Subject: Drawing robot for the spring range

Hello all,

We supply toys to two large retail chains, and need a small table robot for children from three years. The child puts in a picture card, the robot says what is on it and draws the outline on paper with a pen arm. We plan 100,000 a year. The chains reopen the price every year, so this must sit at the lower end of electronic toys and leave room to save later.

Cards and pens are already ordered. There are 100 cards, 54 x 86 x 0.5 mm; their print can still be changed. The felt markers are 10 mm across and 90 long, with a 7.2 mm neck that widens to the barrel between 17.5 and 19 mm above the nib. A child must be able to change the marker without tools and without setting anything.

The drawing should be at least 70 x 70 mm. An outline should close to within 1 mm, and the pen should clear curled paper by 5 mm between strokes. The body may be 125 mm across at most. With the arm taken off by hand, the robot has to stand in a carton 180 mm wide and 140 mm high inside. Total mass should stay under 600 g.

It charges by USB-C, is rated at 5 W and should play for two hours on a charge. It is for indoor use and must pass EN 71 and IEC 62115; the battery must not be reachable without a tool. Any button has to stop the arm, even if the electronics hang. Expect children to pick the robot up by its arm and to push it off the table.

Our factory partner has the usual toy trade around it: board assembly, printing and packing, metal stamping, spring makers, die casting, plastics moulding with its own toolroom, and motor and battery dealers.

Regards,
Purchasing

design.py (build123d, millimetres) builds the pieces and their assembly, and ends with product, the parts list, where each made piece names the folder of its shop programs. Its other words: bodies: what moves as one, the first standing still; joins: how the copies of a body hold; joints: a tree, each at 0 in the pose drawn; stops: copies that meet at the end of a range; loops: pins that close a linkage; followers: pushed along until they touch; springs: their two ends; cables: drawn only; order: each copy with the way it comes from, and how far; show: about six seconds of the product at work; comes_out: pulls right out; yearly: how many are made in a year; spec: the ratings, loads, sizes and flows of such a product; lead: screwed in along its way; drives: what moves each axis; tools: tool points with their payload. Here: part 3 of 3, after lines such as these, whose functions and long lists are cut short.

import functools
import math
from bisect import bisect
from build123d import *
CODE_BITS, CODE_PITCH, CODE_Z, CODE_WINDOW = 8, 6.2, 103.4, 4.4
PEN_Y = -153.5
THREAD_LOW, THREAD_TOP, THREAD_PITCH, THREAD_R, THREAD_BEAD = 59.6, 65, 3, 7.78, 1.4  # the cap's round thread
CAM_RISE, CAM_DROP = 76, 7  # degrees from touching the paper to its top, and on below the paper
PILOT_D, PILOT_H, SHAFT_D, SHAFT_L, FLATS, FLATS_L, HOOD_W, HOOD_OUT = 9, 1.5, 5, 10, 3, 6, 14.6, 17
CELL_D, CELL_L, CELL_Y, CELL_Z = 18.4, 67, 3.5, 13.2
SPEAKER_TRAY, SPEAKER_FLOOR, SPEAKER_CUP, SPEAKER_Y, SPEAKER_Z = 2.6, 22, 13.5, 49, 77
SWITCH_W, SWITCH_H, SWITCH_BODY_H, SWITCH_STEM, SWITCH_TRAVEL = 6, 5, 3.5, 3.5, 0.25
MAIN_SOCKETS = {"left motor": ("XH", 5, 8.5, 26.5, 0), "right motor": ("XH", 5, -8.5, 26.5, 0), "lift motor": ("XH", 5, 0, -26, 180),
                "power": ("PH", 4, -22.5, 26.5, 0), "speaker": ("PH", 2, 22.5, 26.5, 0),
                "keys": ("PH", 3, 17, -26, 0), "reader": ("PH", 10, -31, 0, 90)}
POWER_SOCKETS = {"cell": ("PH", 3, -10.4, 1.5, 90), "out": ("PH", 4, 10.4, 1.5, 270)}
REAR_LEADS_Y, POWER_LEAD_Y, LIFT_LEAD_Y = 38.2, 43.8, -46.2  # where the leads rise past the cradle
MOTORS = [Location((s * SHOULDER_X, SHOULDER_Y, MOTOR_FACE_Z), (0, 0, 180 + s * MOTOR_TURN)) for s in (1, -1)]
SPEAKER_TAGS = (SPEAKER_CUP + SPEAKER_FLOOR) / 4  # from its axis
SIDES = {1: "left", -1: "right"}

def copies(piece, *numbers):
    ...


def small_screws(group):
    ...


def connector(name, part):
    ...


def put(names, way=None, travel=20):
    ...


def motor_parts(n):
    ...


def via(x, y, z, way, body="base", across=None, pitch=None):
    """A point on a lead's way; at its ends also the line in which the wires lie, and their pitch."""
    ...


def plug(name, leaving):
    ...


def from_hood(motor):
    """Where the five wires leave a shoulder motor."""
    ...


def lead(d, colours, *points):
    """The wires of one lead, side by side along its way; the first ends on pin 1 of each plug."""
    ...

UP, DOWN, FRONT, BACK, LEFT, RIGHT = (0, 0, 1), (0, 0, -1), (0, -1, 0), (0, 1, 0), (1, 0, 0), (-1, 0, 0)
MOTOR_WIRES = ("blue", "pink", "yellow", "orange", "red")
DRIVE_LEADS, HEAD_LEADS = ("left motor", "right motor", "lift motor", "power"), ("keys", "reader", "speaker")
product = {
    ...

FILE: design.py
    # Rails. VBUS, 5 V 1 A from the USB-C socket, feeds the charger on the power board, which watches the cell's thermistor.
    # VBAT, 3.0 to 4.2 V and 1.5 A at most from the protected cell, passes a 2 A fuse and the power lead to the main board.
    # There it feeds the amplifier (0.3 A), the 3.3 V regulator (0.15 A: controller, flash, reader) and, through a load switch, the 5 V step-up (0.6 A: motors).
    # Each stepper takes 0.2 A from four sink-driver channels through its own five-wire lead, the lift motor only while it moves; there are no brakes
    # or encoders. The cam homes at its top against a moulded stop; then both shoulders run 15 degrees forward, and in turn each homes against its stop
    # and comes forward again, so that the forearms stay clear of the shell. The eight card sensors reach the controller's
    # inputs by the ten-way lead, the three keys by the three-way lead, the speaker hangs on the amplifier.
    # The draw key, like the other two, clears a latch that opens the load switch, whatever the controller does; only a new pulse from it sets the latch again.
    # The power lead also brings the thermistor to the controller, which rests the motors while the cell is over 45 C.
    # The motors' leads are bought cut to length. The head's three leads let it be held 65 above its place, and fold onto the tray;
    # the power lead lets the base be held beside the frame
    "cables": [
        *[wire for s, motor in zip(SIDES, MOTORS) for wire in lead(
            0.9, MOTOR_WIRES, from_hood(motor), via(s * 3.6, REAR_LEADS_Y, 38, UP, across=LEFT), via(s * 3.6, REAR_LEADS_Y, 76, UP),
            via(s * 6.5, 32, 95, FRONT), plug(f"{SIDES[s]} motor", False))],
        *lead(0.9, MOTOR_WIRES, via(HOOD_W / 2, -19, 11, LEFT, across=FRONT), via(15, -27, 12, FRONT), via(9, -40, 19, (-0.5, -0.5, 0.7)),
              via(0, LIFT_LEAD_Y, 37, UP, across=RIGHT), via(0, LIFT_LEAD_Y, 78, UP), via(0, -33, 95, BACK), plug("lift motor", False)),
        *lead(1.2, ("red", "white", "black"), via(-CELL_L / 2, CELL_Y, CELL_Z, RIGHT, across=DOWN), via(-41, 11, 15, BACK), via(-31, 22, 18, (1, 0.6, 0.1)),
              via(-27, 30, 21, BACK), via(-25, 40, 27, (0.6, 0.6, 0.4)), via(-16, 41, 32, (1, -0.4, 0)), plug("cell", False)),
        *lead(1.2, ("black", "white", "yellow", "red"), plug("out", True), via(18, 44, 35, (-0.2, 0.7, 0.7)), via(10, 47, 38, (-0.9, -0.2, -0.3)),
              via(1, 42, 21, (-1, 0, -0.3)), via(-8, 43, 27, (-0.1, 0.2, 1)), via(0, POWER_LEAD_Y, 39.5, UP, across=FRONT), via(0, POWER_LEAD_Y, 46, UP),
              via(-6, 42, 58, (-0.55, -0.25, 0.8), across=(0.7, -0.7, 0.2)), via(-10.5, REAR_LEADS_Y, 69.5, UP, across=LEFT), via(-10.5, REAR_LEADS_Y, 75, UP),
              via(-21, 34, 94, (-0.2, -1, 0.1)), plug("power", False)),
        *lead(0.9, ("red", "yellow", "black"), plug("keys end", True), via(7, -17, 90, (1, 0.2, -0.1)), via(20, 1, 88, (0.8, 0.5, 0)), via(37, -8, 91, FRONT),
              via(28, -26, 98, (-0.9, -0.4, 0)), plug("keys", False)),
        *lead(0.8, ("red", *["grey"] * CODE_BITS, "black"), plug("reader end", True), via(-9, -9, 94, (-0.6, -0.7, -0.5)), via(-28, -28, 94, (-1, -0.1, -0.1)),
              via(-42, -13, 94, (-0.5, 0.8, 0.2)), via(-35, 2, 100, (1, 0.1, -0.2)), plug("reader", False)),
        *lead(0.9, ("black", "red"), via(0, SPEAKER_Y - SPEAKER_TRAY - 1.1, SPEAKER_Z + SPEAKER_TAGS, FRONT, across=LEFT, pitch=2.8),
              via(6, 40, 88, (0.8, -0.1, 0.6)), via(28, 27, 91, (0.9, -0.3, -0.1)), via(42, 16, 94, (0.2, -0.9, -0.3)), via(35, 8, 90, (-0.9, 0.3, -0.4)),
              via(27, 21, 93, (-0.7, 0.8, -0.1)), plug("speaker", False)),
    ],
    "order": [
        {"group": "cradle", "steps": [
            put("Cradle-1"), put("Hinge pin-1", LEFT, 12), put("Hinge pin-2", RIGHT, 12), put("Hinge ring-1", RIGHT, 4), put("Hinge ring-2", LEFT, 4),
            *[step for n in (1, 2) for step in (put(motor_parts(n), DOWN), put(copies("Motor screw", 2 * n - 1, 2 * n), DOWN, 30))],
            put(["Left arm root-1", "Right arm root-1"], UP), put("Bias spring-1", UP)]},
        {"group": "lift motor", "steps": [put(motor_parts(3)), put("Cam-1", FRONT, 12)]},
        {"group": "main board", "steps": [put("Main board-1"), put([connector(name, "socket") for name in MAIN_SOCKETS], UP, 10)]},
        {"group": "tray", "steps": [put("Tray-1"), put("@main board", UP, 10), put(small_screws("main"), UP)]},
        # The drive is plugged up from above while it is open, with its leads laid in the guides of deck and tray
        {"group": "drive", "steps": [
            put("Frame-1"), put("@lift motor", DOWN, 30), put(copies("Motor screw", 5, 6), BACK, 100), put("Balance spring-1", UP),
            put("@cradle", UP, 60), put(copies("Pin cap", 1, 2), UP), put(small_screws("caps"), UP, 40), put("Cradle cover-1", UP, 30), put(small_screws("cover"), UP),
            put("@tray", UP), put([connector(name, "plug") for name in DRIVE_LEADS], UP, 10)]},
        {"group": "key board", "steps": [
            put("Key board-1"), *[put([f"Switch-{n}", f"Switch stem-{n}"], UP, 8) for n in (1, 2, 3)],
            put(connector("keys end", "socket"), DOWN, 8), put(connector("keys end", "plug"), DOWN, 8)]},
        {"group": "reader board", "steps": [
            put("Reader board-1"), put(connector("reader end", "socket"), FRONT, 8), put(connector("reader end", "plug"), FRONT, 8)]},
        {"group": "reader", "steps": [put("Card chute-1"), put("@reader board", FRONT, 10), put(small_screws("reader"), FRONT, 12)]},
        {"group": "big button", "steps": [put("Big button-1"), put("Key pad-1", DOWN, 10)]},
        {"group": "head", "steps": [
            put("Upper shell-1"), put("@big button", DOWN, 70), put(copies("Small button", 1, 2), DOWN, 70), put("@key board", DOWN, 60), put(small_screws("keys"), DOWN, 60),
            put("@reader", DOWN, 60), put(small_screws("chute"), DOWN, 60), put(["Speaker-1", "Speaker cone-1"], DOWN, 40)]},
        # One arm holds the head over the drive while the other puts in its three plugs
        put("@drive"), put([connector(name, "plug") for name in HEAD_LEADS], UP, 10), put("@head", UP, 65), put(copies("Shell screw", 1, 2, 3, 4), DOWN, 80),
        {"group": "power board", "steps": [
            put("Power board-1"), put(["USB socket-1", *(connector(name, "socket") for name in POWER_SOCKETS)], UP, 10)]},
        # The last plug is that of the power lead, which hangs from the deck; the base is held beside the frame for it
        {"group": "base", "steps": [
            put("Lower shell-1"), put(copies("Foot", 1, 2, 3, 4), DOWN, 8), {"put": ["@power board"], "path": [[0, -2, 0], [0, 0, 50]]},
            put(small_screws("power"), UP, 50), put("Cell pad-1", UP, 60), put("Cell-1", UP, 60), put("Cell strap-1", UP, 50), put(small_screws("straps"), UP, 50),
            *[put(connector(name, "plug"), UP, 40) for name in POWER_SOCKETS]]},
        put("@base", DOWN, 60), put(copies("Shell screw", 5, 6, 7, 8), DOWN, 45),
        {"group": "left arm", "steps": [put("Left upper arm-1"), put("Left collar-1", RIGHT, 12)]},
        {"group": "right arm", "steps": [put("Right upper arm-1"), put("Right collar-1", LEFT, 12), put("Elbow spring-2", UP, 8)]},
        {"group": "pen holder", "steps": [put("Pen tube-1"), put("Left forearm-1", UP, 40), put("Elbow spring-1", UP, 8)]},
        {"group": "pen cap", "steps": [put("Pen cap-1"), put("Pen spring-1", DOWN, 45)]},
        # The links are joined on the roots, with an anvil under the pen tube. After the test drawing both collars are pulled off and the arm is packed whole
        put("@left arm", LEFT, 15), put("@right arm", RIGHT, 15),
        put("@pen holder", DOWN, 10), put("Right forearm-1", UP, 30),
        put("Elbow screw-1", DOWN, 12), put("Elbow screw-2", UP, 12), put("Elbow plug-1", DOWN, 8), put("Elbow plug-2", UP, 8),
        put(["Marker-1", "Marker nib-1"], UP, 80), {**put("@pen cap", UP, 36), "lead": THREAD_PITCH, "at": [0, PEN_Y, 0]}, put("Card-1", UP, 35),
    ],
    "show": [
        {"move": {"draw key": SWITCH_TRAVEL}, "seconds": 0.15},
        {"move": {"draw key": 0}, "seconds": 0.15},
        {"move": {"lift cam": CAM_RISE}, "seconds": 0.9, "steady": True},  # the full turn, as the next stroke begins in the field's near half
        {"move": {"left shoulder": 14, "right shoulder": -24}, "seconds": 0.6},
        {"move": {"lift cam": 0}, "seconds": 0.9, "steady": True},
        {"move": {"left shoulder": 34, "right shoulder": 8}, "seconds": 0.8},
        {"move": {"left shoulder": 8, "right shoulder": 34}, "seconds": 0.8},
        {"move": {"left shoulder": -24, "right shoulder": 14}, "seconds": 0.8},
        {"move": {"left shoulder": 14, "right shoulder": -24}, "seconds": 0.8},
        {"move": {"lift cam": CAM_RISE}, "seconds": 0.9, "steady": True},
        {"move": {"left shoulder": 0, "right shoulder": 0}, "seconds": 0.6},
        {"move": {"lift cam": 0}, "seconds": 0.9, "steady": True},
    ],
    "spec": {"grams": 518, "volts": 3.7, "watts": 5, "run_hours": 2,
             "work": [{"drive": "lift cam", "by": "motor", "out": "pen lift", "travel": 4, "newtons": 60, "rated": 34}]},
}
